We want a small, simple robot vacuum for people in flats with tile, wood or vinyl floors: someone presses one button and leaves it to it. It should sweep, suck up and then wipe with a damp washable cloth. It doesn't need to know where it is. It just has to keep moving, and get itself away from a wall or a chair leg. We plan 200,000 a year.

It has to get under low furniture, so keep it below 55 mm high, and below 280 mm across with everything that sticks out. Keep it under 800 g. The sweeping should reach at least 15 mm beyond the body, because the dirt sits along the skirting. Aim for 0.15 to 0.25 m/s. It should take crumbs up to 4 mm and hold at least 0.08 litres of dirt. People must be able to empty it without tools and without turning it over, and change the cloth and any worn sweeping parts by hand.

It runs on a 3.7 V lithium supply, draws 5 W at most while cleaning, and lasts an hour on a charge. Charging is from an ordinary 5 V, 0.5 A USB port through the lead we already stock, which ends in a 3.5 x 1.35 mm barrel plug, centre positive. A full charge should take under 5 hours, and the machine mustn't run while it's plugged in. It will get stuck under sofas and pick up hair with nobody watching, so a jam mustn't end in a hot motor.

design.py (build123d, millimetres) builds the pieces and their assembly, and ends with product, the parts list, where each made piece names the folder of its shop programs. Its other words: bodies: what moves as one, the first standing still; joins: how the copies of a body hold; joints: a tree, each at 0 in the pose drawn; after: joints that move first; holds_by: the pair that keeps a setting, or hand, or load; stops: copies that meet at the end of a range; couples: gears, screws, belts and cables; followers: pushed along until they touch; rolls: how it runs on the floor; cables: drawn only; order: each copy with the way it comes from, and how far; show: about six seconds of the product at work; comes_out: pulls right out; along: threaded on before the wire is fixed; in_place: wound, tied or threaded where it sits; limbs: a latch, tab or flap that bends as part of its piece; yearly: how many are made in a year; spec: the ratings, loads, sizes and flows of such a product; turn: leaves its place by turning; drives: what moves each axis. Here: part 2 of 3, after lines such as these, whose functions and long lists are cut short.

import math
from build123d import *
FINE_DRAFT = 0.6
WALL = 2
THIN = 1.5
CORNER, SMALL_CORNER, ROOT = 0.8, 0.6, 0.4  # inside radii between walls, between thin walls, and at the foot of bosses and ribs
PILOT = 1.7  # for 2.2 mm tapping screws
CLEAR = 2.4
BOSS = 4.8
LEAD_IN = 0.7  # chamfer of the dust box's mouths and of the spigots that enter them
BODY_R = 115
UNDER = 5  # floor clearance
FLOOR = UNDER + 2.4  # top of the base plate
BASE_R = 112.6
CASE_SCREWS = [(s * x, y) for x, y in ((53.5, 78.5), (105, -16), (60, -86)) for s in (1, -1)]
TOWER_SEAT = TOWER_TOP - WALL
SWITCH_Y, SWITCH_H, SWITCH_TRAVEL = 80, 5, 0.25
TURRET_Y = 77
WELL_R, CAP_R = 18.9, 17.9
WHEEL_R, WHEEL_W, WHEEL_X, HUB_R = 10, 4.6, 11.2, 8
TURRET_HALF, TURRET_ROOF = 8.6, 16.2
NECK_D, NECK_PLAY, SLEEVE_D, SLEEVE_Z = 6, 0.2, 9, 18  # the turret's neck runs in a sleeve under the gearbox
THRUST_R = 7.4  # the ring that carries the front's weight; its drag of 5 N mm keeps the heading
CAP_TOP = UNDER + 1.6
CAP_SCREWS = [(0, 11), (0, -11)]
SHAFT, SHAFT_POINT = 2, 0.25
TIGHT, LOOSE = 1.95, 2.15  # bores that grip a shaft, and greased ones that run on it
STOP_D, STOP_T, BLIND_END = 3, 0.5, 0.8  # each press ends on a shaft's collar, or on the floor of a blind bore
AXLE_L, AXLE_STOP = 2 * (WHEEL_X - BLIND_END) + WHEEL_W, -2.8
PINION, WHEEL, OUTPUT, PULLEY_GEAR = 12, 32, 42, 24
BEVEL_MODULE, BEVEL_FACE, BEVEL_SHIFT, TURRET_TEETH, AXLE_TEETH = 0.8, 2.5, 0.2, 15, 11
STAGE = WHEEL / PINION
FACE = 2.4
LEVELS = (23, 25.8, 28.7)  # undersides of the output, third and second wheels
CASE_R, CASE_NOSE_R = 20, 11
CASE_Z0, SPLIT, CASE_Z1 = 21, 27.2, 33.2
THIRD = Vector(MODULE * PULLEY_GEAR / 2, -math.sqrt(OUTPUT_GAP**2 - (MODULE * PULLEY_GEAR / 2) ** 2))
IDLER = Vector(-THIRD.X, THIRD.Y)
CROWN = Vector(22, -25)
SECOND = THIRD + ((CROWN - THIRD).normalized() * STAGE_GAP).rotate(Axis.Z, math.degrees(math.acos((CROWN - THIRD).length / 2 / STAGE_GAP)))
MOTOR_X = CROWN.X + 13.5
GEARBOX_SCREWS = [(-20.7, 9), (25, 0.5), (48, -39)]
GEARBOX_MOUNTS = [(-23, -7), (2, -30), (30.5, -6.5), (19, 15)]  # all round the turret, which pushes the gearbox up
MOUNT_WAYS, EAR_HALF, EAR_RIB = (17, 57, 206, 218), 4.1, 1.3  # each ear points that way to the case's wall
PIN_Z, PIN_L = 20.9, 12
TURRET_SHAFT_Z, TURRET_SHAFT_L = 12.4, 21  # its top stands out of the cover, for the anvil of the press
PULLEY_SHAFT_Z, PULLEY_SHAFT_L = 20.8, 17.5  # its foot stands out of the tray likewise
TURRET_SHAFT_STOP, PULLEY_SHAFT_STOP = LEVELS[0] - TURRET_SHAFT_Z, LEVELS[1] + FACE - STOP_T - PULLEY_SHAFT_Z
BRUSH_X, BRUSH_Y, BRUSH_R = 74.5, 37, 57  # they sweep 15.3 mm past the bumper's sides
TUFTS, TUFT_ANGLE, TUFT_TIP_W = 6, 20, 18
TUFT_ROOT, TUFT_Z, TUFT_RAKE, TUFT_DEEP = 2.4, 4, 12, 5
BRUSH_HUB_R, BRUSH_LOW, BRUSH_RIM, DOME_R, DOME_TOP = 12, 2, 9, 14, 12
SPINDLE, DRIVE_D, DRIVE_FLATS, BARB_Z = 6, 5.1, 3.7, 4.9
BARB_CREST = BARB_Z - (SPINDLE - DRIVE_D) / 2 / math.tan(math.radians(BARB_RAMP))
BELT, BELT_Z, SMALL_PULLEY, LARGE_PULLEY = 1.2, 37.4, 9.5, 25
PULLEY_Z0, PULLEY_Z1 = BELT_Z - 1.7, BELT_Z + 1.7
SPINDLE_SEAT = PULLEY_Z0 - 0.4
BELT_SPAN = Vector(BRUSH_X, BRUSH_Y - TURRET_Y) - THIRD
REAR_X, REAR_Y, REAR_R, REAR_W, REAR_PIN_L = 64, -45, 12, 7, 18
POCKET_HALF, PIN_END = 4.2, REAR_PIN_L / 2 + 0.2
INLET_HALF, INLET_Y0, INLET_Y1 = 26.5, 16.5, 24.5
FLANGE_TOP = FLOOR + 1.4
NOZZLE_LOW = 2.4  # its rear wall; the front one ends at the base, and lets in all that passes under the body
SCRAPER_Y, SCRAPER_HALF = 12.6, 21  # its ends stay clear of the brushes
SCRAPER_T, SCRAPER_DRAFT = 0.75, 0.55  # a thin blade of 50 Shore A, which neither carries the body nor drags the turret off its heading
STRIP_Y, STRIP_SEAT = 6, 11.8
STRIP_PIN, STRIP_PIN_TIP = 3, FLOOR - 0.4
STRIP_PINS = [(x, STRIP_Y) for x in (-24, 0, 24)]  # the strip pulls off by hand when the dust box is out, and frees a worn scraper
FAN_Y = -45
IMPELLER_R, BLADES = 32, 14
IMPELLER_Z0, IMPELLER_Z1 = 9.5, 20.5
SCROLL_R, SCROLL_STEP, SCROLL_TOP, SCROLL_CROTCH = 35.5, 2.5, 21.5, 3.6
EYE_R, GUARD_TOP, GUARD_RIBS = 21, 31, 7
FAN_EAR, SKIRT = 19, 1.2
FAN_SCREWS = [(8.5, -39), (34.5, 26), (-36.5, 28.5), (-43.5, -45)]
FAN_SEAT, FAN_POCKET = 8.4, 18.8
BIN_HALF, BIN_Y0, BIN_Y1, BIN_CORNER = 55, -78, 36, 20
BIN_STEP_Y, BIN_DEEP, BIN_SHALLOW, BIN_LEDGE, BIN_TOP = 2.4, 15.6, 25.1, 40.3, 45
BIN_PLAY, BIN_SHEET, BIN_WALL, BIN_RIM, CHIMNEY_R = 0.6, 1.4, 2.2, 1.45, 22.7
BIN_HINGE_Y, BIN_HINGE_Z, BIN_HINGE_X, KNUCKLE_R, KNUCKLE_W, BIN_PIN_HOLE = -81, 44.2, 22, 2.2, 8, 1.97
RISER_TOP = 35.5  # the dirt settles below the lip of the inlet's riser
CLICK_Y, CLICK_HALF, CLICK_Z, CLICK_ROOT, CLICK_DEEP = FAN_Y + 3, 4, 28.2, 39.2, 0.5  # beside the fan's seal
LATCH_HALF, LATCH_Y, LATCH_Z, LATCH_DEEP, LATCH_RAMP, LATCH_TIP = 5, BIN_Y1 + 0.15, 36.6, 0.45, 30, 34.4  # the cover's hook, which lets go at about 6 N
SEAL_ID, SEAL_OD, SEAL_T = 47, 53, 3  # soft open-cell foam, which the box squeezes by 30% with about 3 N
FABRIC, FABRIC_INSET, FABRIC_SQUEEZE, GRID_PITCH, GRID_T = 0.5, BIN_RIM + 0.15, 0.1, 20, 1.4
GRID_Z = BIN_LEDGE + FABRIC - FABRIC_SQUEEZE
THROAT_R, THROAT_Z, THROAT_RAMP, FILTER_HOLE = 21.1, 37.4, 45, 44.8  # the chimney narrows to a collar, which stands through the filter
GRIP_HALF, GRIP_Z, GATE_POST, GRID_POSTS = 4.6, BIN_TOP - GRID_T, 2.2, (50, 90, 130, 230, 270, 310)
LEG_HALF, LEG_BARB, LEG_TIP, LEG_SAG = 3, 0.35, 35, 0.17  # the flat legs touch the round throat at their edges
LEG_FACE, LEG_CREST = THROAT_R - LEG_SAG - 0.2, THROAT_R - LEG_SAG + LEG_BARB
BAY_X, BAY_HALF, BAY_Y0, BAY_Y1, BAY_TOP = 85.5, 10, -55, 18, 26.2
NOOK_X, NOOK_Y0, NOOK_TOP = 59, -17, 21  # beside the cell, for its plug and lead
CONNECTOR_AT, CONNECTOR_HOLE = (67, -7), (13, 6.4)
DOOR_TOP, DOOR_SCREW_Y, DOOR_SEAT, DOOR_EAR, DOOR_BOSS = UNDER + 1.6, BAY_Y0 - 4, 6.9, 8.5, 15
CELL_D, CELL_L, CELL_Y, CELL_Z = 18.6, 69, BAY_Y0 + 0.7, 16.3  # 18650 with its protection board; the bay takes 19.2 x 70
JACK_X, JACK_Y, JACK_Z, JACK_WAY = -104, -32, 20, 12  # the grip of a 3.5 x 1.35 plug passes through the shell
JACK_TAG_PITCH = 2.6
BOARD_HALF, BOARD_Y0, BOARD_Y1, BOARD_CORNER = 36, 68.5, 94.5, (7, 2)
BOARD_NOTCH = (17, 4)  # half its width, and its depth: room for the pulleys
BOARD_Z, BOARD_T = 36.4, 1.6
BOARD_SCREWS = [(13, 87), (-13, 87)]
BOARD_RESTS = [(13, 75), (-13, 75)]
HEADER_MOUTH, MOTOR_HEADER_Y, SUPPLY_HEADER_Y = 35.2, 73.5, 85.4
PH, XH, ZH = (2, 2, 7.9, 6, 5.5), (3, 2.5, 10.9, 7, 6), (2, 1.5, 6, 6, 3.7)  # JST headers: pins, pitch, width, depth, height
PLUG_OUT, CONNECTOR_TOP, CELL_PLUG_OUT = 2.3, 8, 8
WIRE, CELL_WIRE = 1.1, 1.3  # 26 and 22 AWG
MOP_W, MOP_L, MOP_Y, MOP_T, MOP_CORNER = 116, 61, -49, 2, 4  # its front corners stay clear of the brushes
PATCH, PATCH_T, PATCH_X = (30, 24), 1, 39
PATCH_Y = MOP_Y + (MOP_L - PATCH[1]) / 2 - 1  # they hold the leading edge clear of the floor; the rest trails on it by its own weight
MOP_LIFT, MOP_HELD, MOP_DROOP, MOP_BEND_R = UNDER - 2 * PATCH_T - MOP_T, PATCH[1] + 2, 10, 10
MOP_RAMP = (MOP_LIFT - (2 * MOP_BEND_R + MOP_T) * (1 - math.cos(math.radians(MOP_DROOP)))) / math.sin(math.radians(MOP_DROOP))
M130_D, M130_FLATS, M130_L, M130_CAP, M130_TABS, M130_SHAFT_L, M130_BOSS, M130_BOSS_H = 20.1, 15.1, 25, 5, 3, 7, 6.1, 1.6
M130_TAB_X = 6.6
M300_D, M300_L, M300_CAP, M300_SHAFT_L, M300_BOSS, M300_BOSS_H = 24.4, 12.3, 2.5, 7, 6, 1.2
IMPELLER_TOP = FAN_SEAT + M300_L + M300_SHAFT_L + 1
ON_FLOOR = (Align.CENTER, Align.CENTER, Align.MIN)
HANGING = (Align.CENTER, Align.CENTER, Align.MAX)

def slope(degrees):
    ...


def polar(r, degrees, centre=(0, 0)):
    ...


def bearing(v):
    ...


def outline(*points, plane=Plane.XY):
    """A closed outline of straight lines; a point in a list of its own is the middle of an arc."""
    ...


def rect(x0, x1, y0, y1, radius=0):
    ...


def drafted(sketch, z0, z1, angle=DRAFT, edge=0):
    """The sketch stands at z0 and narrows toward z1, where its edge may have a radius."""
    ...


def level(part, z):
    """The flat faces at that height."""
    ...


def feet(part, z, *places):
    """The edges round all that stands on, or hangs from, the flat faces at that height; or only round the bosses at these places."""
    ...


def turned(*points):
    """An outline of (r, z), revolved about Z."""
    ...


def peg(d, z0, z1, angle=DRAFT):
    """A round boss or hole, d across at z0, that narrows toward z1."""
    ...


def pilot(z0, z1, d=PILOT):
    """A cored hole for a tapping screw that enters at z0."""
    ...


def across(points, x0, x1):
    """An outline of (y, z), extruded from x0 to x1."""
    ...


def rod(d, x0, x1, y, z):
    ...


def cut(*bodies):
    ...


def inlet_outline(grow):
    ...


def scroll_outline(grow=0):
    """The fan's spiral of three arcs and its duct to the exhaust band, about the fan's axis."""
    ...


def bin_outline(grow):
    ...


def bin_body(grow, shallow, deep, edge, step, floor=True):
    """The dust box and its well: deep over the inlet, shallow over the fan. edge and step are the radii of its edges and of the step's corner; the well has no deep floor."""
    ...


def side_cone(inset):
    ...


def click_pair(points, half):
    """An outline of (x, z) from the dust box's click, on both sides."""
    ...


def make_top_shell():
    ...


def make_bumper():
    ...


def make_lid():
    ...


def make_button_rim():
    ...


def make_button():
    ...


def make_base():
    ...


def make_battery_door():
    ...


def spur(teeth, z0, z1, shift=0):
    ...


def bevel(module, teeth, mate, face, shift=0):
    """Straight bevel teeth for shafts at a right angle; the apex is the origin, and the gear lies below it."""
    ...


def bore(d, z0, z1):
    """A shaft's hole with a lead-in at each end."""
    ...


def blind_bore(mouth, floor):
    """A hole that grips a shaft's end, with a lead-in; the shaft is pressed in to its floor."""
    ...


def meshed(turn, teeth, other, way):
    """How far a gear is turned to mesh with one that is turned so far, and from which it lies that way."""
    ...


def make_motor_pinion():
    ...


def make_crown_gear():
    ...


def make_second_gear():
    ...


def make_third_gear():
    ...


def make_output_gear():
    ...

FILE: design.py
def make_turret_gear():
    tip, top = WHEEL_R - TURRET_SHAFT_Z, WHEEL_R - TURRET_ROOF + 0.4  # the turret hangs on its hub when the robot is lifted
    with BuildPart() as gear:
        add(bevel(BEVEL_MODULE, TURRET_TEETH, AXLE_TEETH, BEVEL_FACE, -BEVEL_SHIFT))
        add([peg(5.4, -5, top), peg(4.2, -4, tip + BLIND_END)])
        cut(blind_bore(top, tip))
    return gear.part


def make_axle_gear():
    thrust = -7.27  # its collar bears on the turret's wall, and keeps the teeth in mesh
    with BuildPart() as gear:
        add(bevel(BEVEL_MODULE, AXLE_TEETH, TURRET_TEETH, BEVEL_FACE, BEVEL_SHIFT))
        add([peg(4, -5, AXLE_STOP), peg(4.4, -6, thrust)])
        cut(bore(TIGHT, thrust, AXLE_STOP))
    return gear.part


def groove(pitch):
    """Outline of a round belt's groove, from its lower lip to its upper one."""
    floor = (pitch - BELT) / 2
    return [(floor + 1.15, BELT_Z - 0.9), (floor, BELT_Z - 0.4), (floor, BELT_Z + 0.4), (floor + 1.15, BELT_Z + 0.9)]


def pulley_gear():
    lips = groove(SMALL_PULLEY)
    with BuildPart() as gear:
        add(spur(PULLEY_GEAR, CASE_Z1 + 0.2, PULLEY_Z0))
        add(turned((0, PULLEY_Z0), (lips[0][0], PULLEY_Z0), *lips, (lips[-1][0], PULLEY_Z1), (0, PULLEY_Z1)))
    return gear.part


def make_driving_pulley():
    with BuildPart() as gear:
        add(pulley_gear())
        cut(turned((2.4, CASE_Z1 + 0.2), (2.5, PULLEY_Z0 - 0.5), (4, PULLEY_Z0 - 0.5), (4.1, CASE_Z1 + 0.2)), blind_bore(CASE_Z1 + 0.2, PULLEY_SHAFT_Z + PULLEY_SHAFT_L))
    return gear.part


def make_idling_pulley():
    with BuildPart() as gear:
        add(pulley_gear())
        cut(peg(6.2, PULLEY_Z1, BELT_Z - 0.6), peg(4.7, CASE_Z1, BELT_Z, FINE_DRAFT))
    return gear.part


def knurled_shaft(length, stop):
    """With a collar from stop upward, which a gear is pressed against."""
    with BuildPart() as shaft:
        Cylinder(SHAFT / 2, length, align=ON_FLOOR)
        chamfer(shaft.edges().filter_by(GeomType.CIRCLE), SHAFT_POINT)
        with Locations((0, 0, stop)):
            Cylinder(STOP_D / 2, STOP_T, align=ON_FLOOR)
    return shaft.part


def make_turret_shaft():
    return knurled_shaft(TURRET_SHAFT_L, TURRET_SHAFT_STOP)


def make_pulley_shaft():
    return knurled_shaft(PULLEY_SHAFT_L, PULLEY_SHAFT_STOP)


def make_axle():
    return knurled_shaft(AXLE_L, AXLE_L / 2 + AXLE_STOP)


# ---------------------------------------------------------------- gearbox


def case_outline(grow):
    large, small, nose = CASE_R + grow, CASE_NOSE_R + grow, (CROWN.X, CROWN.Y)
    way, spread = bearing(CROWN), math.degrees(math.acos((large - small) / CROWN.length))
    return outline(polar(large, way + spread), [polar(large, way + 180)], polar(large, way - spread), polar(small, way - spread, nose), [polar(small, way, nose)], polar(small, way + spread, nose))


def motor_room(grow, side, x0, x1):
    """Half of the drive motor's can, above (1) or below (-1) the gearbox's split."""
    r, flat = M130_D / 2 + 0.1 + grow, M130_FLATS / 2 + 0.05 + grow
    edge, centre = math.degrees(math.asin(flat / r)), (CROWN.Y, SPLIT)
    with BuildPart() as room:
        add(across([polar(r, 0, centre), [polar(r, side * edge / 2, centre)], polar(r, side * edge, centre), polar(r, side * (180 - edge), centre),
                    [polar(r, side * (180 - edge / 2), centre)], polar(r, 180, centre)], x0 - 1, x1 + 1))
        add(drafted(rect(x0, x1, CROWN.Y - 15, CROWN.Y + 15), SPLIT, SPLIT + side * 10), mode=Mode.INTERSECT)
        fillet(room.edges() - level(room, SPLIT).edges(), SMALL_CORNER + grow)
    return room.part


def case_hollows(side, grow=0):
    """The gear room, the motor's cradle (or grow outside it), the seats of its bearings and the window for its terminals."""
    far, back = CASE_Z1 if side > 0 else CASE_Z0, MOTOR_X + M130_L
    front, rear = CROWN.X + 7.3 - grow, back + 0.1 + grow
    cradle = [(front, rear)] if grow else [(MOTOR_X - 0.3, rear), (front, MOTOR_X - THIN)]
    return [drafted(case_outline(-THIN), SPLIT, far - side * THIN, edge=CORNER), *[motor_room(grow, side, *ends) for ends in cradle],
            rod(M130_BOSS + 0.1, CROWN.X + 8, back + 3, CROWN.Y, SPLIT), drafted(rect(back - 1, back + 3, CROWN.Y - 8, CROWN.Y + 8), SPLIT, SPLIT + side * 1.6)]


def case_half(side):
    """What tray and cover share."""
    far, back = CASE_Z1 if side > 0 else CASE_Z0, MOTOR_X + M130_L
    with BuildPart() as half:
        add([drafted(case_outline(0), SPLIT, far, edge=CORNER + THIN), motor_room(1.2, side, CROWN.X + 6, back + 1.6)])
        with Locations(*GEARBOX_SCREWS):
            add(peg(6.4, SPLIT, SPLIT + WALL if side > 0 else CASE_Z0))
        cut(*case_hollows(side))
    return half.part


def gearbox_ear():
    """A lug between two gussets, which reach down the case's wall; +x points to that wall."""
    with BuildPart() as gusset:
        extrude(outline((-1.5, SPLIT - WALL), (5.4, SPLIT - WALL), (5.4, CASE_Z0 + 0.2), (3.2, CASE_Z0 + 0.2), plane=Plane.XZ), 2 * EAR_HALF, both=True)
        cut(drafted(rect(-4, 7, EAR_RIB - EAR_HALF, EAR_HALF - EAR_RIB), CASE_Z0, SPLIT - WALL))
    with BuildPart() as ear:
        add([drafted(rect(-4, 7, -6, 6), SPLIT, SPLIT - WALL), gusset.part])
        add(drafted(rect(-3, 5.4, -EAR_HALF, EAR_HALF, 0.8), SPLIT, CASE_Z0), mode=Mode.INTERSECT)
        cut(peg(CLEAR, SPLIT, CASE_Z0, 0))
    return ear.part


def neck_bore():
    """The turret's bearing in the sleeve, with a lead-in."""
    r, top = (NECK_D + NECK_PLAY) / 2, LEVELS[0] - 0.2
    return turned((0, SLEEVE_Z), (r + 0.3, SLEEVE_Z), (r, SLEEVE_Z + 0.3), (r - (top - SLEEVE_Z - 0.3) * slope(FINE_DRAFT), top), (0, top))


def make_gearbox_tray():
    floor = CASE_Z0 + THIN
    with BuildPart() as tray:
        add(case_half(-1))
        with Locations(*[Location(at, way) for at, way in zip(GEARBOX_MOUNTS, MOUNT_WAYS)]):
            add(gearbox_ear())
        cut(drafted(case_outline(-THIN), SPLIT, floor, edge=CORNER))
        add(turned((WELL_R - 0.28, CASE_Z0 + 0.6), (WELL_R - 0.35, CASE_Z0 - 1.2), (WELL_R - 0.7, CASE_Z0 - 1.6), (WELL_R - 1.5, CASE_Z0 - 1.6), (WELL_R - 1.64, CASE_Z0 + 0.6)))  # pilot in the well
        fillet(tray.edges(Select.NEW), ROOT)
        with Locations(*GEARBOX_SCREWS):
            add(peg(3.9, SPLIT, SPLIT + 0.8, 5))
            cut(pilot(SPLIT + 0.8, CASE_Z0))
        for at, top in ((CROWN, floor + 0.1), (SECOND, LEVELS[2] - 3.2)):
            with Locations(at):
                add([peg(4.2, floor, top), peg(4.2, CASE_Z0, PIN_Z - 1.2)])
                cut(peg(SHAFT + 0.03 + 2 * (top - PIN_Z) * slope(FINE_DRAFT), top, PIN_Z, FINE_DRAFT))
        with Locations(THIRD):
            add(peg(4.2, floor, floor + 0.1))
            cut(bore(LOOSE, CASE_Z0, floor + 0.1))
        add([peg(SLEEVE_D, floor, LEVELS[0] - 0.2), peg(SLEEVE_D, CASE_Z0, SLEEVE_Z)])
        fillet(feet(tray, CASE_Z0, (0, 0), CROWN, SECOND) + feet(tray, floor, SECOND), ROOT)
        cut(neck_bore())
    return tray.part


def make_gearbox_cover():
    roof = CASE_Z1 - THIN
    with BuildPart() as cover:
        add(case_half(1))
        with Locations(*GEARBOX_SCREWS):
            cut(peg(4, SPLIT, SPLIT + 0.9, 5), peg(CLEAR, SPLIT, CASE_Z1, 0))
        for at in (CROWN, SECOND):
            with Locations(at):
                low = LEVELS[2] + FACE + (0.5 if at == CROWN else 0.2)
                add([peg(4.2, roof, low), peg(4.2, CASE_Z1, PIN_Z + PIN_L + 1.3)])
                cut(peg(SHAFT + 0.05, low, PIN_Z + PIN_L + 0.3, 0))
        for at, low in ((Vector(), LEVELS[0] + 6.05), (THIRD, LEVELS[1] + FACE + 0.2)):
            with Locations(at):
                add(peg(4.4, roof, low))
                cut(bore(LOOSE, low, CASE_Z1))
        with Locations(IDLER):
            add([peg(4.5, CASE_Z1, BELT_Z - 0.4, FINE_DRAFT), peg(4.4, roof, roof - 1.4)])
            cut(peg(PILOT, BELT_Z, SPLIT, 0))
        with Locations(*[(x, y - TURRET_Y) for x, y in BOARD_SCREWS]):
            add(peg(BOSS, CASE_Z1 - THIN / 2, BOARD_Z))
            cut(pilot(BOARD_Z, roof - 0.5))
        with Locations(*[(x, y - TURRET_Y) for x, y in BOARD_RESTS]):
            add(peg(3, CASE_Z1, BOARD_Z))  # these take the push on the button
        fillet(feet(cover, roof, (0, 0), THIRD, IDLER) + feet(cover, CASE_Z1, CROWN, SECOND, *[(x, y - TURRET_Y) for x, y in BOARD_RESTS]), ROOT)
    return cover.part


# ---------------------------------------------------------------- turret and wheels


def axle_seat(side, x):
    """The axle's round seat, open down (-1) or up (1)."""
    centre, r = (0, WHEEL_R), LOOSE / 2
    return across([(-r - 0.15, WHEEL_R + side * 4), polar(r, 180 - side * -3, centre), [(0, WHEEL_R - side * r)], polar(r, side * -3, centre), (r + 0.15, WHEEL_R + side * 4)], -x, x)


def turret_room():
    return drafted(rect(-TURRET_HALF + 1.25, TURRET_HALF - 1.25, -7.7, 7.7, 1.2), CAP_TOP, TURRET_ROOF, FINE_DRAFT, SMALL_CORNER)


def make_turret():
    roof, neck_top = TURRET_ROOF, LEVELS[0] - 0.3
    with BuildPart() as turret:
        add(drafted(rect(-TURRET_HALF - 0.05, TURRET_HALF + 0.05, -9, 9, 2.5), CAP_TOP, roof + THIN, FINE_DRAFT))
        add(drafted(rect(-BOSS / 2, BOSS / 2, -13.4, 13.4, 2.3), CAP_TOP, 13, edge=ROOT))
        fillet(turret.edges(Select.NEW).filter_by_position(Axis.Z, CAP_TOP + 1, roof), SMALL_CORNER)
        cut(turret_room())
        add(turned((THRUST_R - 1.3, roof + THIN), (THRUST_R + 0.1, roof + THIN), (THRUST_R, CASE_Z0), (THRUST_R - 1.2, CASE_Z0)))  # thrust ring
        add(peg(NECK_D + 0.01, roof + THIN, neck_top, FINE_DRAFT))
        fillet(level(turret, roof + THIN).edges(), ROOT)
        chamfer(turret.edges().group_by(Axis.Z)[-1], 0.3)
        cut(bore(LOOSE, roof, neck_top), axle_seat(-1, TURRET_HALF + 1))
        with Locations(*CAP_SCREWS):
            cut(peg(PILOT, CAP_TOP, 13, 0))
    return turret.part


def make_turret_cap():
    with BuildPart() as cap:
        add(peg(2 * CAP_R, UNDER, CAP_TOP))
        add(drafted(rect(-TURRET_HALF, 2, -5.9, 5.9, 1.5), UNDER, UNDER - 1.9, 15))  # bulge under the axle's gear
        cut(drafted(rect(-TURRET_HALF + 1.25, 0.8, -4.7, 4.7, 0.8), CAP_TOP, UNDER - 0.7, 3))
        for s in (1, -1):
            cut(drafted(rect(s * (WHEEL_X - WHEEL_W / 2 - 0.25), s * (WHEEL_X + WHEEL_W / 2 + 0.4), -9.8, 9.8, 0.8), CAP_TOP, UNDER))
            add(drafted(rect(s * (TURRET_HALF - 1.25), s * (TURRET_HALF - 0.05), -1.05, 1.05), CAP_TOP, WHEEL_R - LOOSE / 2))  # tongues that close the axle's seats
        with Locations(*CAP_SCREWS):
            cut(peg(CLEAR, UNDER, CAP_TOP, 0))
    return cap.part


def wheel_dishes(hub, rim, half):
    return [turned((hub, s * half), (hub + 0.1, s * 0.65), (rim - 0.1, s * 0.65), (rim, s * half)) for s in (1, -1)]


def make_wheel_hub():
    half = WHEEL_W / 2
    with BuildPart() as hub:
        Cylinder(HUB_R, WHEEL_W)
        chamfer(hub.edges().filter_by(GeomType.CIRCLE), 0.3)
        add(turned((0, -0.9), (HUB_R, -0.9), (HUB_R + 0.3, 0), (HUB_R, 0.9), (0, 0.9)))  # the ring bites into the tyre
        cut(*wheel_dishes(2.4, HUB_R - 1.3, half), blind_bore(-half, half - BLIND_END))
    return hub.part


def make_tyre():
    with BuildPart() as tyre:
        Cylinder(WHEEL_R, WHEEL_W - 0.2)
        chamfer(tyre.edges().filter_by(GeomType.CIRCLE), 0.5)
        Cylinder(HUB_R - 0.2, WHEEL_W, mode=Mode.SUBTRACT)  # stretched onto the hub
        with PolarLocations(WHEEL_R + 0.1, 24, 7.5):
            Cylinder(0.55, WHEEL_W, mode=Mode.SUBTRACT)  # tread
    return tyre.part


def make_rear_wheel():
    half, hub = REAR_W / 2, POCKET_HALF - 0.3
    with BuildPart() as wheel:
        add(turned((0, -half), (REAR_R - 0.8, -half), [(REAR_R, 0)], (REAR_R - 0.8, half), (0, half)))
        cut(*wheel_dishes(2.5, REAR_R - 2, half))
        add([peg(4.8, 0, hub), peg(4.8, 0, -hub)])
        cut(bore(LOOSE + 0.05, -hub, hub))
    return wheel.part


# ---------------------------------------------------------------- brushes


def make_brush_pulley():
    lips, tip = groove(LARGE_PULLEY), BRUSH_LOW + 0.4
    rim, top = lips[1][0] - 1.3, SPINDLE / 2 + (SPINDLE_SEAT - DOME_TOP) * slope(0.55)
    with BuildPart() as pulley:
        add(turned((0, tip), (DRIVE_D / 2 - 0.4, tip), (SPINDLE / 2, BARB_CREST - 0.2), (SPINDLE / 2, BARB_CREST), (DRIVE_D / 2, BARB_Z), (DRIVE_D / 2, DOME_TOP), (0, DOME_TOP)))
        Box(SPINDLE + 1, DRIVE_FLATS, DOME_TOP, align=ON_FLOOR, mode=Mode.INTERSECT)  # two flats carry the brush
        cut(drafted(rect(-1.05, 1.05, -3, 3), tip, DOME_TOP - 0.5))  # the slit lets the barbs click
        add(turned((0, DOME_TOP), (SPINDLE / 2, DOME_TOP), (top, SPINDLE_SEAT), (4.3, SPINDLE_SEAT), (4.4, PULLEY_Z0), (4.3, PULLEY_Z1), (0, PULLEY_Z1)))
        add(turned((rim, PULLEY_Z0), (lips[0][0], PULLEY_Z0), *lips, (lips[-1][0], PULLEY_Z1), (rim + 0.1, PULLEY_Z1)))
        with PolarLocations(0, 4, 45):
            add(drafted(rect(3, rim + 0.5, -0.9, 0.9), PULLEY_Z0, PULLEY_Z1 - 0.4))  # spokes
        cut(peg(3.6, PULLEY_Z1, DOME_TOP + THIN, FINE_DRAFT))
    return pulley.part


def tuft_place(k):
    """The mouth of the hub's hole number k; +x points out along the tuft."""
    return Rotation(0, 0, 360 * k / TUFTS) * Location((BRUSH_HUB_R, 0, TUFT_Z), (0, TUFT_RAKE, 0))


def brush_hub_blank():
    low, rim, top = BRUSH_LOW, BRUSH_RIM, DOME_TOP - 0.9
    with BuildSketch() as socket:
        Circle(DRIVE_D / 2 + 0.16)
        Rectangle(SPINDLE + 1, DRIVE_FLATS + 0.32, mode=Mode.INTERSECT)
    with BuildPart() as hub:
        add(turned((0, low), (BRUSH_HUB_R - 1.3, low), (BRUSH_HUB_R - 0.1, low + 0.5), (BRUSH_HUB_R + 0.05, rim), (BRUSH_HUB_R - 1.4, rim), (BRUSH_HUB_R - 1.6, low + THIN), (4.8, low + THIN),
                   (4.6, BARB_Z + 2), (4.1, top), (0, top)))
        with PolarLocations(0, TUFTS):
            add(drafted(rect(4, BRUSH_HUB_R - 1, -2, 2), low + 1, TUFT_Z + 3.3))  # bosses for the tufts
        cut(peg(SPINDLE + 0.8, low, BARB_Z), drafted(socket.sketch, top, BARB_Z, FINE_DRAFT))
    return hub.part


def make_brush_hub():
    with BuildPart() as hub:
        add(brush_hub_blank())
        with Locations(*[tuft_place(k) for k in range(TUFTS)]):
            Cylinder(TUFT_ROOT / 2, 2 * TUFT_DEEP, rotation=(0, 90, 0), mode=Mode.SUBTRACT)
    return hub.part


def make_tuft():
    """Bristles that leave a round root, raked down; the floor bends them 6.5 mm, and they fan out flat on it."""
    long, ridges, root, tip = BRUSH_R - BRUSH_HUB_R + 0.2, 9, TUFT_ROOT / 2, 0.95
    sides = [(s, k) for s in (1, -1) for k in range(2 * ridges)]
    near = [polar(root, 180 * k / (2 * ridges) + 90 * (1 - s)) for s, k in sides]
    far = [(s * TUFT_TIP_W / 2 * (1 - k / ridges) * 1.02, s * (tip if k % 2 else 0.55 if k else 0)) for s, k in sides]
    bend = long * slope(TUFT_RAKE) - (TUFT_Z - tip) / math.cos(math.radians(TUFT_RAKE))

    def section(part):
        """The tuft so far along its length; it bends as a cantilever."""
        lift = bend * part**2 * (3 - part) / 2
        return outline(*[(y0 + part * (y1 - y0), z0 + part * (z1 - z0) + lift) for (y0, z0), (y1, z1) in zip(near, far)], plane=Plane.YZ.offset(0.3 + part * (long - 0.3)))

    with BuildPart() as tuft:
        loft([section(part) for part in (0, 0.4, 1)], ruled=True)
        with Locations((-BRUSH_HUB_R, 0, 0)):
            Cylinder(BRUSH_R, 20, mode=Mode.INTERSECT)  # trimmed round
        add(rod(TUFT_ROOT + 0.05, -TUFT_DEEP + 0.2, 0.3, 0, 0))
    return tuft.part


def make_belt():
    r1, r2, span = SMALL_PULLEY / 2, LARGE_PULLEY / 2, BELT_SPAN.length
    lean = math.degrees(math.asin((r2 - r1) / span))
    with BuildPart() as belt:
        with BuildLine() as middle:
            Line(polar(r1, 90 + lean), polar(r2, 90 + lean, (span, 0)))
            ThreePointArc(polar(r2, 90 + lean, (span, 0)), (span + r2, 0), polar(r2, -90 - lean, (span, 0)))
            Line(polar(r2, -90 - lean, (span, 0)), polar(r1, -90 - lean))
            ThreePointArc(polar(r1, -90 - lean), (-r1, 0), polar(r1, 90 + lean))
        with BuildSketch(Plane(origin=(*polar(r1, 90 + lean), 0), z_dir=(*polar(1, lean), 0))):
            Circle(BELT / 2)
        sweep(path=middle.wire())
    return belt.part


# ---------------------------------------------------------------- air path


def make_nozzle():
    low, top = NOZZLE_LOW, BIN_DEEP + 3.5
    with BuildPart() as nozzle:
        add([drafted(inlet_outline(1.3), FLOOR, low), drafted(inlet_outline(1.3), FLANGE_TOP, top)])
        chamfer(nozzle.edges().group_by(Axis.Z)[-1], LEAD_IN)
        add(drafted(rect(-INLET_HALF - 3, INLET_HALF + 3, SCRAPER_Y + 0.85, INLET_Y1 + 3, 3), FLOOR, FLANGE_TOP))
        cut(drafted(inlet_outline(0.1), low, top))
        cut(across([(INLET_Y0 + 1, low), (INLET_Y1 - 4, UNDER), (INLET_Y1 + 3, UNDER), (INLET_Y1 + 3, low)], -INLET_HALF - 3, INLET_HALF + 3))  # open toward the front
    return nozzle.part


def make_scraper():
    with BuildPart() as scraper:
        add(drafted(rect(-SCRAPER_HALF - 2, SCRAPER_HALF + 2, SCRAPER_Y - 3.2, SCRAPER_Y + 0.7, 0.8), FLOOR, FLANGE_TOP))
        add(drafted(rect(-SCRAPER_HALF, SCRAPER_HALF, SCRAPER_Y - SCRAPER_T / 2, SCRAPER_Y + SCRAPER_T / 2), FLOOR, 0, SCRAPER_DRAFT))  # the blade wipes the floor
    return scraper.part


def make_clamp_strip():
    half, back, riser, front, top = INLET_HALF + 9, STRIP_Y - 3, STRIP_Y + 3, INLET_Y0 - 1.6, STRIP_SEAT + THIN  # a fingertip goes under each end
    with BuildPart() as strip:
        add(across([(back, STRIP_SEAT), (riser - 0.1, STRIP_SEAT), (riser + 0.1, FLANGE_TOP), (front, FLANGE_TOP), (front, FLANGE_TOP + THIN), (riser + THIN + 0.1, FLANGE_TOP + THIN),
                    (riser + THIN - 0.1, top), (back, top)], -half, half))
        fillet(strip.edges().filter_by(Axis.Z), 1)
        with Locations(*STRIP_PINS):
            add([peg(STRIP_PIN, STRIP_SEAT, STRIP_PIN_TIP, FINE_DRAFT), peg(STRIP_PIN, top, BIN_DEEP - 0.1)])  # the dust box keeps the upper studs down
            cut(drafted(rect(-0.4, 0.4, -2, 2), STRIP_PIN_TIP, STRIP_SEAT - 0.3))  # the slit makes the pins springy
    return strip.part


def make_impeller():
    plate, can, hub = IMPELLER_Z0 + 1.2, FAN_SEAT + M300_L, IMPELLER_TOP
    with BuildSketch() as blade:
        SlotArc(Edge.make_three_point_arc(polar(19, 0), polar(25.8, -12.5), polar(IMPELLER_R - 0.9, -29)), 1.3)  # swept back
    with BuildPart() as impeller:
        add(turned((14.8, IMPELLER_Z0), (IMPELLER_R, IMPELLER_Z0), (IMPELLER_R - 0.05, plate), (16.1, plate), (15.5, can - 1.6), [(14.7, can + 1)], (12.4, can + 2.2), (2.8, can + 2.9), (2.6, hub), (0, hub),
                   (0, can + 1.7), (3, can + 1.7), (12.3, can + 1), [(13.8, can + 0.2)], (14.3, can - 1.7)))
        with PolarLocations(0, BLADES):
            add(drafted(blade.sketch, plate, IMPELLER_Z1))
        cut(blind_bore(can + 1.7, can + M300_SHAFT_L))
    return impeller.part


def fan_cover_body(grow, top):
    """The inside of the cover's skirt, or grow outside it."""
    return drafted(scroll_outline(THIN + 0.3 + grow), FAN_EAR, top, edge=SMALL_CORNER + grow)


def make_fan_cover():
    top = SCROLL_TOP + THIN
    rib = outline(polar(4, 0), [polar(13, 38)], polar(EYE_R + 0.4, 62), polar(EYE_R + 0.4, 66), [polar(12.8, 45)], polar(4, 24))
    with BuildPart() as cover:
        add(fan_cover_body(SKIRT, top))
        with Locations(*FAN_SCREWS):
            add(peg(6.4, FAN_EAR, FAN_EAR + THIN))
            cut(peg(CLEAR, FAN_EAR, top, 0))
        cut(fan_cover_body(0, SCROLL_TOP))
        with Locations((0, -FAN_Y)):
            add(side_cone(BODY_R - BASE_R + 0.3), mode=Mode.INTERSECT)
        add(peg(2 * EYE_R + 2.8, top, GUARD_TOP))
        chamfer(cover.edges().group_by(Axis.Z)[-1], LEAD_IN)
        fillet(feet(cover, top), CORNER)
        cut(peg(2 * EYE_R + 0.3, SCROLL_TOP, GUARD_TOP))
        fillet(feet(cover, SCROLL_TOP), CORNER + SKIRT)
        with PolarLocations(0, GUARD_RIBS):
            add(drafted(rib, GUARD_TOP - 1.4, GUARD_TOP, 0))  # spiral guard
        add([peg(10, GUARD_TOP - 1.4, GUARD_TOP), peg(2, GUARD_TOP - 1.4, IMPELLER_TOP + 0.5)])  # the pip keeps the motor in its pocket
        wall = -SCROLL_R - 2.5 * SCROLL_STEP
        add(drafted(rect(wall - 1.4, wall, -1.65, 1.65), SCROLL_TOP, FLOOR + 0.05, FINE_DRAFT))  # tongue over the motor's leads
    return cover.part


def make_fan_seal():
    with BuildPart() as seal:
        with BuildSketch():
            Circle(SEAL_OD / 2)
            Circle(SEAL_ID / 2, mode=Mode.SUBTRACT)
        extrude(amount=SEAL_T)
    return seal.part

def bin_hollows():
    """The insides of the inlet riser and of the chimney over the fan's eye, each with a lead-in at its mouth."""
    r, top = CHIMNEY_R - 0.15, GRID_Z + GRID_T
    chimney = turned((0, BIN_SHALLOW), (CHIMNEY_R + LEAD_IN, BIN_SHALLOW), (CHIMNEY_R, BIN_SHALLOW + 1), (r, THROAT_Z - (r - THROAT_R) / slope(THROAT_RAMP)), (THROAT_R, THROAT_Z), (THROAT_R - 0.05, top), (0, top))
    with BuildPart() as riser:
        mouth = drafted(inlet_outline(1.5 + LEAD_IN), BIN_DEEP, BIN_DEEP + 1, math.degrees(math.atan(LEAD_IN)))
        add([mouth, drafted(Plane.XY.offset(-BIN_DEEP - 1) * mouth.faces().sort_by(Axis.Z)[-1], BIN_DEEP + 1, RISER_TOP, FINE_DRAFT)])
    return [riser.part, chimney.moved(Location((0, FAN_Y)))]


def latch_taper(half):
    return drafted(rect(-half, half, BIN_Y1 - 3, BIN_Y1 + 5), BIN_TOP + BIN_SHEET, LATCH_TIP - 1, 3)


def latch_face(y):
    """A point on the ramp where the cover's hook bears under its keeper."""
    return y, LATCH_Z + (y - LATCH_Y) / slope(LATCH_RAMP)


def latch_window():
    """The opening in the thumb tab through which the hook's barb is moulded."""
    top = BIN_TOP + BIN_SHEET
    with BuildPart() as window:
        add(across([(LATCH_Y - 0.5, top), (LATCH_Y, LATCH_Z), latch_face(LATCH_Y + 0.9), (LATCH_Y + 1, top)], -2 * LATCH_HALF, 2 * LATCH_HALF))
        add(latch_taper(LATCH_HALF), mode=Mode.INTERSECT)
    return window.part


def make_dust_box():
    hinge, crest, collar = (BIN_HINGE_Y, BIN_HINGE_Z), LATCH_Y + LATCH_DEEP, FILTER_HOLE / 2 - 0.2
    with BuildPart() as keeper:
        add(across([latch_face(BIN_Y1 - 0.5), latch_face(crest), (crest + 0.08, BIN_HINGE_Z), (LATCH_Y, BIN_TOP), (BIN_Y1 - 0.5, BIN_TOP)], -LATCH_HALF, LATCH_HALF))
        add(latch_taper(LATCH_HALF - 1), mode=Mode.INTERSECT)
    with BuildPart() as box:
        add([bin_body(0, BIN_SHALLOW, BIN_DEEP, CORNER + BIN_SHEET, CORNER), keeper.part])
        for s in (1, -1):
            add(across([(BIN_Y0 + 0.8, BIN_TOP - 0.2), (BIN_Y0 - 0.6, BIN_TOP - 0.2), polar(KNUCKLE_R, 30, hinge), [polar(KNUCKLE_R, 150, hinge)], polar(KNUCKLE_R, 270, hinge),
                        (BIN_Y0 + 0.8, BIN_HINGE_Z - KNUCKLE_R)], s * BIN_HINGE_X, s * (BIN_HINGE_X + KNUCKLE_W)))
        cut(bin_body(-BIN_WALL, BIN_SHALLOW + BIN_SHEET, BIN_DEEP + BIN_SHEET, CORNER, CORNER + BIN_SHEET), drafted(bin_outline(-BIN_RIM), BIN_TOP, BIN_LEDGE))
        add(drafted(inlet_outline(2.8), BIN_DEEP + 1, RISER_TOP, FINE_DRAFT))
        with Locations((0, FAN_Y)):  # the filter fits over the collar one way only
            add([peg(2 * CHIMNEY_R + 2.8, BIN_SHALLOW + 1, BIN_LEDGE), turned((0, BIN_LEDGE), (collar, BIN_LEDGE), (collar - 0.05, GRID_Z + 1), (collar - 0.35, GRID_Z + GRID_T), (0, GRID_Z + GRID_T))])
        fillet(feet(box, BIN_DEEP + BIN_SHEET) + feet(box, BIN_SHALLOW + BIN_SHEET), CORNER)  # round the riser and the chimney
        cut(*bin_hollows(), rod(BIN_PIN_HOLE, -BIN_HALF, BIN_HALF, *hinge))
        cut(click_pair([(0.2, -0.8), (-CLICK_DEEP - 0.2, 0.1), (-CLICK_DEEP - 0.2, 1), (0.3, 2.7)], CLICK_HALF - 0.4))  # pockets for the well's beads
    return box.part


def make_dust_box_cover():
    hinge, top = (BIN_HINGE_Y, BIN_HINGE_Z), BIN_TOP + BIN_SHEET
    with BuildPart() as hook:
        add(across([(LATCH_Y, LATCH_Z), (LATCH_Y, LATCH_Z - 0.3), (LATCH_Y + 1.2, LATCH_TIP), (LATCH_Y + 1.9, LATCH_TIP), (LATCH_Y + 2.1, BIN_TOP), (LATCH_Y, BIN_TOP)], -2 * LATCH_HALF, 2 * LATCH_HALF))
        add(latch_taper(LATCH_HALF), mode=Mode.INTERSECT)
    with BuildPart() as cover:
        add(drafted(bin_outline(0), BIN_TOP, top))
        add([drafted(rect(-12, 12, BIN_Y1 - 3, BIN_Y1 + 6, 2.5), BIN_TOP, top), hook.part])  # thumb tab
        cut(latch_window())
        add(drafted(bin_outline(-BIN_RIM - 0.1), BIN_TOP, BIN_TOP - 2, 3))  # the lip keeps the filter down; suction draws the cover onto the rim
        cut(drafted(bin_outline(-BIN_RIM - 1.25), BIN_TOP - 2, BIN_TOP))
        outer = BIN_HINGE_X - 0.25
        add(drafted(rect(-outer + 1, outer - 1, BIN_HINGE_Y, BIN_Y0 + 1), BIN_TOP, top))  # bridge between the knuckles
        for s in (1, -1):  # knuckles; the cover swings right round, until it lies against the back of the box
            add(across([(BIN_Y0 + 0.5, top), (BIN_HINGE_Y, top), [polar(KNUCKLE_R, 225, hinge)], polar(KNUCKLE_R, 0, hinge), (BIN_HINGE_Y + KNUCKLE_R + 0.1, BIN_TOP), (BIN_Y0 + 0.5, BIN_TOP)],
                       s * (outer - KNUCKLE_W - 1.2), s * outer))
            cut(rod(LOOSE, s * (outer - KNUCKLE_W - 0.2), s * BIN_HALF, *hinge))
    return cover.part


def leg_windows():
    """The openings in the filter's grip through which the barbs of its two legs are moulded, about the fan's axis."""
    face, crest = LEG_FACE, LEG_CREST
    ramp = [(x, THROAT_Z - (x + LEG_SAG - THROAT_R) / slope(THROAT_RAMP)) for x in (face, crest)]
    with BuildPart() as window:
        extrude(outline((face - 0.08, BIN_TOP), *ramp, (crest + 0.45, BIN_TOP), plane=Plane.XZ), GRIP_HALF, both=True)
        add(drafted(rect(0, 30, -LEG_HALF, LEG_HALF), BIN_TOP, LEG_TIP, 3), mode=Mode.INTERSECT)
    return [window.part, window.part.mirror(Plane.YZ)]


def make_filter_grid():
    low, ring, face, crest = GRID_Z, FILTER_HOLE / 2, LEG_FACE, LEG_CREST
    with BuildPart() as leg:  # it snaps under the chimney's throat, and holds the ring on its seat against the suction
        extrude(outline((face - 1.15, GRIP_Z), (face - 0.95, LEG_TIP), (face - 0.3, LEG_TIP), (crest, THROAT_Z - 0.65), (crest, GRIP_Z), plane=Plane.XZ), GRIP_HALF, both=True)
        add(drafted(rect(0, 30, -LEG_HALF, LEG_HALF), BIN_TOP, LEG_TIP, 3), mode=Mode.INTERSECT)
    with BuildPart() as grid:
        with BuildSketch(Plane.XY.offset(low)):
            with Locations((0, FAN_Y)):
                with GridLocations(GRID_PITCH, 1, 5, 1):
                    Rectangle(1.6, 200)
                with GridLocations(1, GRID_PITCH, 1, 7):
                    Rectangle(200, 1.6)
                Circle(CHIMNEY_R + 2)
            add(bin_outline(-BIN_RIM - 1), mode=Mode.INTERSECT)
        extrude(amount=GRID_T)
        with BuildSketch(Plane.XY.offset(low)):
            add(bin_outline(-BIN_RIM - 0.25))
            add(bin_outline(-BIN_RIM - 2.25), mode=Mode.SUBTRACT)
        extrude(amount=BIN_TOP - 2 - low)
        with Locations((0, FAN_Y)):  # the grip and the posts bear on the cover; upside down, they keep it from shutting
            add(drafted(rect(-ring - 1.6, ring + 1.6, -GRIP_HALF, GRIP_HALF), low + GRID_T, BIN_TOP))
            cut(peg(2 * ring, low, GRIP_Z))
            add([leg.part, leg.part.mirror(Plane.YZ), peg(GATE_POST, GRIP_Z, LEG_TIP)])  # the post takes the gate, whose scar then hangs free in the chimney
            cut(*leg_windows())
            add([peg(1.9, low + GRID_T, BIN_TOP).moved(Location(polar(ring + 1.15, angle))) for angle in GRID_POSTS])
    return grid.part


def make_filter_fabric():
    with BuildPart() as fabric:
        with BuildSketch():
            add(bin_outline(-FABRIC_INSET))
            with Locations((0, FAN_Y)):
                Circle(FILTER_HOLE / 2, mode=Mode.SUBTRACT)
        extrude(amount=FABRIC)
    return fabric.part


def make_mop_pad():
    upper = (MOP_L / 2 - MOP_HELD, MOP_LIFT - MOP_BEND_R)
    lower = polar(MOP_RAMP, 180 + MOP_DROOP, polar(2 * MOP_BEND_R + MOP_T, 90 + MOP_DROOP, upper))

    def skin(depth):
        first, second = ([polar(r, start + k * MOP_DROOP / 2, centre) for k in range(3)] for r, start, centre in ((MOP_BEND_R + depth, 90, upper), (MOP_BEND_R + MOP_T - depth, 270, lower)))
        return [(MOP_L, MOP_LIFT + depth), first[0], [first[1]], first[2], second[2], [second[1]], second[0], (-MOP_L, depth)]

    with BuildPart() as pad:
        extrude(rect(-MOP_W / 2, MOP_W / 2, -MOP_L / 2, MOP_L / 2, MOP_CORNER), UNDER)
        add(across(skin(0) + skin(MOP_T)[::-1], -MOP_W, MOP_W), mode=Mode.INTERSECT)
    return pad.part


def board_corners():
    """The board's outline, about its switch."""
    (notch, deep), (long, short), rear, front = BOARD_NOTCH, BOARD_CORNER, BOARD_Y0 - SWITCH_Y, BOARD_Y1 - SWITCH_Y
    right = [(notch, rear + deep), (notch + deep, rear), (BOARD_HALF, rear), (BOARD_HALF, front - short), (BOARD_HALF - long, front)]
    return right + [(-x, y) for x, y in right[::-1]]


def make_board():
    with BuildPart() as board:
        with BuildSketch():
            add(outline(*board_corners()))
            with Locations(*[(x, y - SWITCH_Y) for x, y in BOARD_SCREWS]):
                Circle(CLEAR / 2, mode=Mode.SUBTRACT)
        extrude(amount=BOARD_T)
    return board.part


# ---------------------------------------------------------------- bought parts


def tapping_screw(d, length, head, high):
    with BuildPart() as screw:
        add(turned((0, -length), (0.2, -length), (d / 2, -length + 0.8 * d), (d / 2, 0), (head / 2, 0), (head / 2, 0.55 * high), (0.63 * d, high), (0, high)))
        with Locations((0, 0, high)):
            for turn in (0, 90):
                Box(d, 0.25 * d, 0.55 * high, rotation=(0, 0, turn), align=HANGING, mode=Mode.SUBTRACT)  # cross recess
    return screw.part


def dowel(length):
    with BuildPart() as pin:
        Cylinder(SHAFT / 2, length, align=ON_FLOOR)
        chamfer(pin.edges().filter_by(GeomType.CIRCLE), 0.2)
    return pin.part


def make_drive_motor():
    with BuildPart() as motor:
        for inset, top, long in ((0, 0, M130_L - M130_CAP), (0.5, M130_CAP - M130_L, M130_CAP)):  # can, end cap
            with BuildSketch(Plane.XY.offset(top)):
                Circle(M130_D / 2 - inset)
                Rectangle(M130_D + 1, M130_FLATS - 2 * inset, mode=Mode.INTERSECT)
            extrude(amount=-long)
        fillet(motor.faces().sort_by(Axis.Z)[-1].edges(), 0.9)
        Cylinder(M130_BOSS / 2, M130_BOSS_H, align=ON_FLOOR)
        Cylinder(SHAFT / 2 + 0.02, 2 * M130_BOSS_H + 2, mode=Mode.SUBTRACT)
        with Locations((0, 0, -M130_L)):
            Cylinder(M130_BOSS / 2, M130_TABS / 2, align=HANGING)  # rear bearing
            with GridLocations(2 * M130_TAB_X, 1, 2, 1):
                Box(0.4, 2, M130_TABS, align=HANGING)  # terminals
    return motor.part


def make_fan_motor():
    with BuildPart() as motor:
        Cylinder(M300_D / 2, M300_L - M300_CAP, align=HANGING)
        fillet(motor.faces().sort_by(Axis.Z)[-1].edges(), 0.9)
        Cylinder(M300_D / 2 - 0.5, M300_L, align=HANGING)
        Cylinder(M300_BOSS / 2, M300_BOSS_H, align=ON_FLOOR)
        Cylinder(SHAFT / 2 + 0.02, 2 * M300_BOSS_H + 2, mode=Mode.SUBTRACT)
        with Locations((0, 0, -M300_L)):
            Cylinder(M300_BOSS / 2, 1.2, align=HANGING)  # rear bearing
            with Locations((-12, 1.6), (-12, -1.6)):
                Box(6, 1.6, 0.4, align=HANGING)  # terminals, laid flat
    return motor.part


def motor_shaft(boss, length):
    with BuildPart() as shaft:
        add(peg(SHAFT, -boss - 0.9, length, 0))
        chamfer(shaft.edges().group_by(Axis.Z)[-1], 0.2)
    return shaft.part


def make_capacitor():
    with BuildPart() as capacitor:
        Cylinder(2.5, 1.8, align=HANGING)
        fillet(capacitor.edges().filter_by(GeomType.CIRCLE), 0.7)
        add(rod(0.5, -M130_TAB_X + 0.2, M130_TAB_X - 0.2, 0, -0.9))
    return capacitor.part


def make_cell():
    with BuildPart() as cell:
        Cylinder(CELL_D / 2, CELL_L, align=ON_FLOOR)
        chamfer(cell.edges().filter_by(GeomType.CIRCLE), 0.5)
    return cell.part


def make_jack_body():
    with BuildPart() as body:
        Cylinder(4, 12, align=HANGING)
        Box(8, 7.3, 24, mode=Mode.INTERSECT)  # two flats keep it from turning
        Cylinder(5.1, 1.5, align=ON_FLOOR)
        chamfer(body.edges().group_by(Axis.Z)[-1], 0.5)
        cut(peg(3.9, 1.5, -7.5, 0))  # takes the 3.5 x 1.35 barrel plug
    return body.part


def make_jack_contacts():
    with BuildPart() as metal:
        add(peg(1.3, -7.5, 0.5, 0))
        fillet(metal.edges().group_by(Axis.Z)[-1], 0.4)
        with Locations((0, 0, -12)):
            with GridLocations(1, JACK_TAG_PITCH, 1, 3):
                Box(1.6, 0.3, 5, align=HANGING)  # solder tags, along +y: switch, centre pin, sleeve
    return metal.part


def make_jack_nut():
    with BuildPart() as nut:
        with BuildSketch(Plane.XY.offset(-WALL)):
            RegularPolygon(5, 6, major_radius=False, rotation=30)
            Circle(4.02, mode=Mode.SUBTRACT)
        extrude(amount=-2)
    return nut.part


def make_switch():
    with BuildPart() as body:
        Box(6, 6, 3.5, align=ON_FLOOR)
        cut(peg(3.7, 3.5, 2.2, 0))
        with GridLocations(7.4, 4.5, 2, 2):
            Box(1.6, 0.7, 0.3, align=ON_FLOOR)  # legs
    return body.part


def make_switch_plunger():
    with BuildPart() as plunger:
        add(peg(3.5, 2.7, SWITCH_H, 0))
        chamfer(plunger.edges().group_by(Axis.Z)[-1], 0.15)
    return plunger.part


def header(pins, pitch, wide, deep, high):
    """JST side-entry header; its mouth lies at x = 0 and faces +x."""
    inside = (Align.MAX, Align.CENTER, Align.MIN)
    with BuildPart() as body:
        Box(deep, wide, high, align=inside)
        with Locations((0, 0, 0.7)):
            Box(deep - 1.5, pins * pitch + 1, high - 1.5, align=inside, mode=Mode.SUBTRACT)
            Box(deep - 1.5, 1.6, high, align=inside, mode=Mode.SUBTRACT)  # keyway
    return body.part


def plug(pins, pitch, wide, deep, high):
    outward = (Align.MIN, Align.CENTER, Align.MIN)
    with BuildPart() as body:
        with Locations((1.5 - deep, 0, 0.7)):
            Box(deep - 1.5 + PLUG_OUT, pins * pitch + 1.04, high - 1.5, align=outward)
            Box(deep - 1.5 + PLUG_OUT, 1.4, high - 0.8, align=outward)  # key
    return body.part


def make_cell_connector():
    """JST SM panel socket, mouth down; z = 0 is the flange's face, and two sprung latches hold it in its hole."""
    half, deep = CONNECTOR_HOLE[0] / 2, CONNECTOR_HOLE[1] - 0.3
    with BuildPart() as body:
        with Locations((0, 0, -5)):
            Box(9.6, deep, CONNECTOR_TOP + 5, align=ON_FLOOR)
        Box(2 * half + 1.6, deep + 2, 1, align=HANGING)
        Box(2 * half - 0.3, deep, THIN - 0.7, align=ON_FLOOR)
        for s in (1, -1):
            latch = [(4.6, CONNECTOR_TOP), (5.6, CONNECTOR_TOP), (half + 0.4, THIN + 0.05), (half - 0.4, THIN + 0.05), (5, CONNECTOR_TOP - 1), (4.6, CONNECTOR_TOP - 1)]
            extrude(outline(*[(s * x, z) for x, z in latch], plane=Plane.XZ), 1.5, both=True)
        with Locations((0, 0, -5)):
            Box(8, 4, 7, align=ON_FLOOR, mode=Mode.SUBTRACT)
            Box(1.6, deep / 2, 4, align=(Align.CENTER, Align.MIN, Align.MIN), mode=Mode.SUBTRACT)  # keyway
    return body.part


def make_cell_plug():
    with BuildPart() as body:
        with Locations((0, 0, -CELL_PLUG_OUT)):
            Box(8.04, 4, CELL_PLUG_OUT + 2, align=ON_FLOOR)
            Box(1.4, 3, CELL_PLUG_OUT - 1.2, align=(Align.CENTER, Align.MIN, Align.MIN))  # key
    return body.part


def make_patch():
    with BuildPart() as patch:
        Box(*PATCH, PATCH_T, align=ON_FLOOR)
    return patch.part


# ---------------------------------------------------------------- places

GEARBOX = Location((0, TURRET_Y))
FAN = Location((0, FAN_Y))
DOWNWARD = Rotation(180, 0, 0)
BOARD_TOP = BOARD_Z + BOARD_T
THIRD_TURN = meshed(0, OUTPUT, PINION, bearing(THIRD))
SECOND_TURN = meshed(THIRD_TURN, WHEEL, PINION, bearing(SECOND - THIRD))
CROWN_TURN = meshed(SECOND_TURN, WHEEL, PINION, bearing(CROWN - SECOND))
DRIVE_MOTOR = GEARBOX * Location((MOTOR_X, CROWN.Y, SPLIT), (0, -90, 0)) * Rotation(0, 0, 90)
FAN_MOTOR = FAN * Location((0, 0, FAN_SEAT + M300_L))
AXLE = GEARBOX * Location((0, 0, WHEEL_R), (0, 90, 0))
JACK = Location((JACK_X, JACK_Y, JACK_Z), (0, -90, 0))
CELL_CONNECTOR = Location((*CONNECTOR_AT, NOOK_TOP))
BRUSHES = [Location((BRUSH_X, BRUSH_Y), TUFT_ANGLE), Location((-BRUSH_X, BRUSH_Y), 180 - TUFT_ANGLE)]
DRIVE_HEADER, CELL_HEADER, FAN_HEADER, CHARGER_HEADER = [Location((s * HEADER_MOUTH, y, BOARD_TOP), (0, 0, 90 - 90 * s)) for s in (1, -1) for y in (MOTOR_HEADER_Y, SUPPLY_HEADER_Y)]


def in_gearbox(at, z, turn=0):
    return GEARBOX * Location((at.X, at.Y, z), (0, 0, turn))


if __name__ == "__main__":
    screw, case_screw = tapping_screw(2.2, 6.5, 4.2, 1.8), tapping_screw(2.6, 10, 4.9, 2.15)
    gear_pin, rear_pin, hinge_pin = dowel(PIN_L), dowel(REAR_PIN_L), dowel(2 * KNUCKLE_W)
    hub, tyre, rear_wheel = make_wheel_hub(), make_tyre(), make_rear_wheel()
    brush_pulley, brush_hub, tuft, belt, patch = make_brush_pulley(), make_brush_hub(), make_tuft(), make_belt(), make_patch()
    motor_header, motor_plug = header(*PH), plug(*PH)
    assembly = Compound(children=[
        Location() * make_base(),  # Base-1
        Location() * make_top_shell(),  # Top shell-1
        Location() * make_bumper(),  # Bumper-1
        Location() * make_lid(),  # Lid-1
        Location() * make_button_rim(),  # Button rim-1
        Location() * make_button(),  # Button-1
        *[Location((x, y, TOWER_SEAT)) * DOWNWARD * case_screw for x, y in CASE_SCREWS],  # Case screw
        GEARBOX * make_gearbox_tray(),  # Gearbox tray-1
        GEARBOX * make_gearbox_cover(),  # Gearbox cover-1
        *[GEARBOX * Location((x, y, SPLIT + WALL)) * screw for x, y in GEARBOX_SCREWS],  # Screw
        *[GEARBOX * Location((x, y, SPLIT)) * screw for x, y in GEARBOX_MOUNTS],  # Screw
        DRIVE_MOTOR * make_drive_motor(),  # Drive motor-1
        DRIVE_MOTOR * motor_shaft(M130_BOSS_H, M130_SHAFT_L),  # Drive motor shaft-1
        DRIVE_MOTOR * Location((0, 0, -M130_L - 1.8)) * make_capacitor(),  # Suppression capacitor-1
        in_gearbox(CROWN, SPLIT) * Rotation(0, -90, 0) * Rotation(0, 0, 180 / PINION - CROWN_TURN * STAGE) * make_motor_pinion(),  # Motor pinion-1
        *[in_gearbox(at, PIN_Z) * gear_pin for at in (CROWN, SECOND)],  # Gear pin
        in_gearbox(CROWN, SPLIT, CROWN_TURN) * make_crown_gear(),  # Crown gear-1
        in_gearbox(SECOND, LEVELS[2], SECOND_TURN) * make_second_gear(),  # Second gear-1
        in_gearbox(THIRD, LEVELS[1], THIRD_TURN) * make_third_gear(),  # Third gear-1
        in_gearbox(THIRD, PULLEY_SHAFT_Z) * make_pulley_shaft(),  # Pulley shaft-1
        in_gearbox(Vector(), LEVELS[0]) * make_output_gear(),  # Output gear-1
        in_gearbox(Vector(), TURRET_SHAFT_Z) * make_turret_shaft(),  # Turret shaft-1
        in_gearbox(THIRD, 0) * make_driving_pulley(),  # Driving pulley-1
        in_gearbox(IDLER, 0, 180 / PULLEY_GEAR) * make_idling_pulley(),  # Idling pulley-1
        in_gearbox(IDLER, BELT_Z - 0.4) * tapping_screw(2.2, 6.5, 5.7, 1.8),  # Flange screw-1
        GEARBOX * make_turret(),  # Turret-1
        GEARBOX * make_turret_cap(),  # Turret cap-1
        *[GEARBOX * Location((x, y, UNDER)) * DOWNWARD * screw for x, y in CAP_SCREWS],  # Screw
        in_gearbox(Vector(), WHEEL_R) * DOWNWARD * make_turret_gear(),  # Turret gear-1
        AXLE * make_axle_gear().moved(Rotation(0, 0, 180 / AXLE_TEETH)),  # Axle gear-1
        AXLE * Location((0, 0, -AXLE_L / 2)) * make_axle(),  # Axle-1
        *[AXLE * Location((0, 0, s * WHEEL_X), (90 - 90 * s, 0, 0)) * hub for s in (1, -1)],  # Wheel hub
        *[AXLE * Location((0, 0, s * WHEEL_X)) * tyre for s in (1, -1)],  # Tyre
        *[Location((s * REAR_X, REAR_Y, REAR_R), (0, 90, 0)) * rear_wheel for s in (1, -1)],  # Rear wheel
        *[Location((s * REAR_X - REAR_PIN_L / 2, REAR_Y, REAR_R), (0, 90, 0)) * rear_pin for s in (1, -1)],  # Wheel pin
        *[place * brush_pulley for place in BRUSHES],  # Brush pulley
        *[place * brush_hub for place in BRUSHES],  # Brush hub
        *[place * tuft_place(k) * tuft for place in BRUSHES for k in range(TUFTS)],  # Tuft
        in_gearbox(THIRD, BELT_Z, bearing(BELT_SPAN)) * belt,  # Belt-1
        in_gearbox(IDLER, BELT_Z, 180 - bearing(BELT_SPAN)) * belt,  # Belt-2
        Location() * make_nozzle(),  # Nozzle-1
        Location() * make_scraper(),  # Scraper-1
        Location() * make_clamp_strip(),  # Clamp strip-1
        FAN_MOTOR * make_fan_motor(),  # Fan motor-1
        FAN_MOTOR * motor_shaft(M300_BOSS_H, M300_SHAFT_L),  # Fan motor shaft-1
        FAN * make_impeller(),  # Impeller-1
        FAN * make_fan_cover(),  # Fan cover-1
        *[FAN * Location((x, y, FAN_EAR + THIN)) * screw for x, y in FAN_SCREWS],  # Screw
        FAN * Location((0, 0, SCROLL_TOP + THIN)) * make_fan_seal(),  # Fan seal-1
        Location() * make_dust_box(),  # Dust box-1
        Location() * make_dust_box_cover(),  # Dust box cover-1
        *[Location((s * BIN_HINGE_X - KNUCKLE_W, BIN_HINGE_Y, BIN_HINGE_Z), (0, 90, 0)) * hinge_pin for s in (1, -1)],  # Hinge pin
        Location() * make_filter_grid(),  # Filter grid-1
        Location((0, 0, BIN_LEDGE)) * make_filter_fabric(),  # Filter fabric-1
        Location((0, SWITCH_Y, BOARD_Z)) * make_board(),  # Board-1
        *[Location((x, y, BOARD_TOP)) * screw for x, y in BOARD_SCREWS],  # Screw
        Location((0, SWITCH_Y, BOARD_TOP)) * make_switch(),  # Start switch-1
        Location((0, SWITCH_Y, BOARD_TOP)) * make_switch_plunger(),  # Switch plunger-1
        *[place * motor_header for place in (DRIVE_HEADER, FAN_HEADER)],  # Header
        *[place * motor_plug for place in (DRIVE_HEADER, FAN_HEADER)],  # Plug
        CELL_HEADER * header(*XH),  # Supply header-1
        CELL_HEADER * plug(*XH),  # Supply plug-1
        CHARGER_HEADER * header(*ZH),  # Charger header-1
        CHARGER_HEADER * plug(*ZH),  # Charger plug-1
        JACK * make_jack_body(),  # Charging socket-1
        JACK * make_jack_contacts(),  # Socket contacts-1
        JACK * make_jack_nut(),  # Socket nut-1
        Location((BAY_X, CELL_Y, CELL_Z), (-90, 0, 0)) * make_cell(),  # Cell-1
        CELL_CONNECTOR * make_cell_connector(),  # Cell connector-1
        CELL_CONNECTOR * make_cell_plug(),  # Cell plug-1
        Location((BAY_X, 0)) * make_battery_door(),  # Battery door-1
        Location((BAY_X, DOOR_SCREW_Y, DOOR_SEAT)) * DOWNWARD * screw,  # Screw-16
        *[Location((s * PATCH_X, PATCH_Y, UNDER - PATCH_T)) * patch for s in (1, -1)],  # Hook patch
        *[Location((s * PATCH_X, PATCH_Y, UNDER - 2 * PATCH_T)) * patch for s in (1, -1)],  # Loop patch
        Location((0, MOP_Y)) * make_mop_pad(),  # Mop pad-1
    ])


def moulded(folder, material="ABS", finish="black plastic", **more):
    return {"folder": folder, "material": material, "finish": finish, **more}


def bought(name, material, finish, grams, **more):
    return {"bought": name, "material": material, "finish": finish, "grams": grams, **more}


def copies(name, first, last):
    return [f"{name}-{k}" for k in range(first, last + 1)]


def hinge(name, at, axis, on="frame", **more):
    return {"name": name, "type": "hinge", "on": on, "moves": name, "at": list(at), "axis": list(axis), **more}


def put(names, way, travel, **more):
    return {"put": [names] if isinstance(names, str) else names, "from": list(way), "travel": travel, **more}


def leads(starts, way, ends, colours=("red", "black"), d=WIRE):
    """Wires that run side by side along one way; the first lies on its left."""
    starts, way, ends = ([Vector(point) for point in points] for points in (starts, way, ends))
    course = [sum(starts, Vector()) / len(starts), *way, sum(ends, Vector()) / len(ends)]
    aside = [Vector(a.Y - b.Y, b.X - a.X).normalized() * (d + 0.05) for a, b in zip(course, course[2:])]
    return [{"d": d, "finish": f"{colour} plastic", "through": [["frame", list(point)] for point in (start, *[at + step * ((len(colours) - 1) / 2 - k) for at, step in zip(way, aside)], end)]}
            for k, (colour, start, end) in enumerate(zip(colours, starts, ends))]


def plug_ends(place, pins, pitch, wide, deep, high):
    return [(place * Location((PLUG_OUT, pitch * ((pins - 1) / 2 - k), high / 2))).position for k in range(pins)]
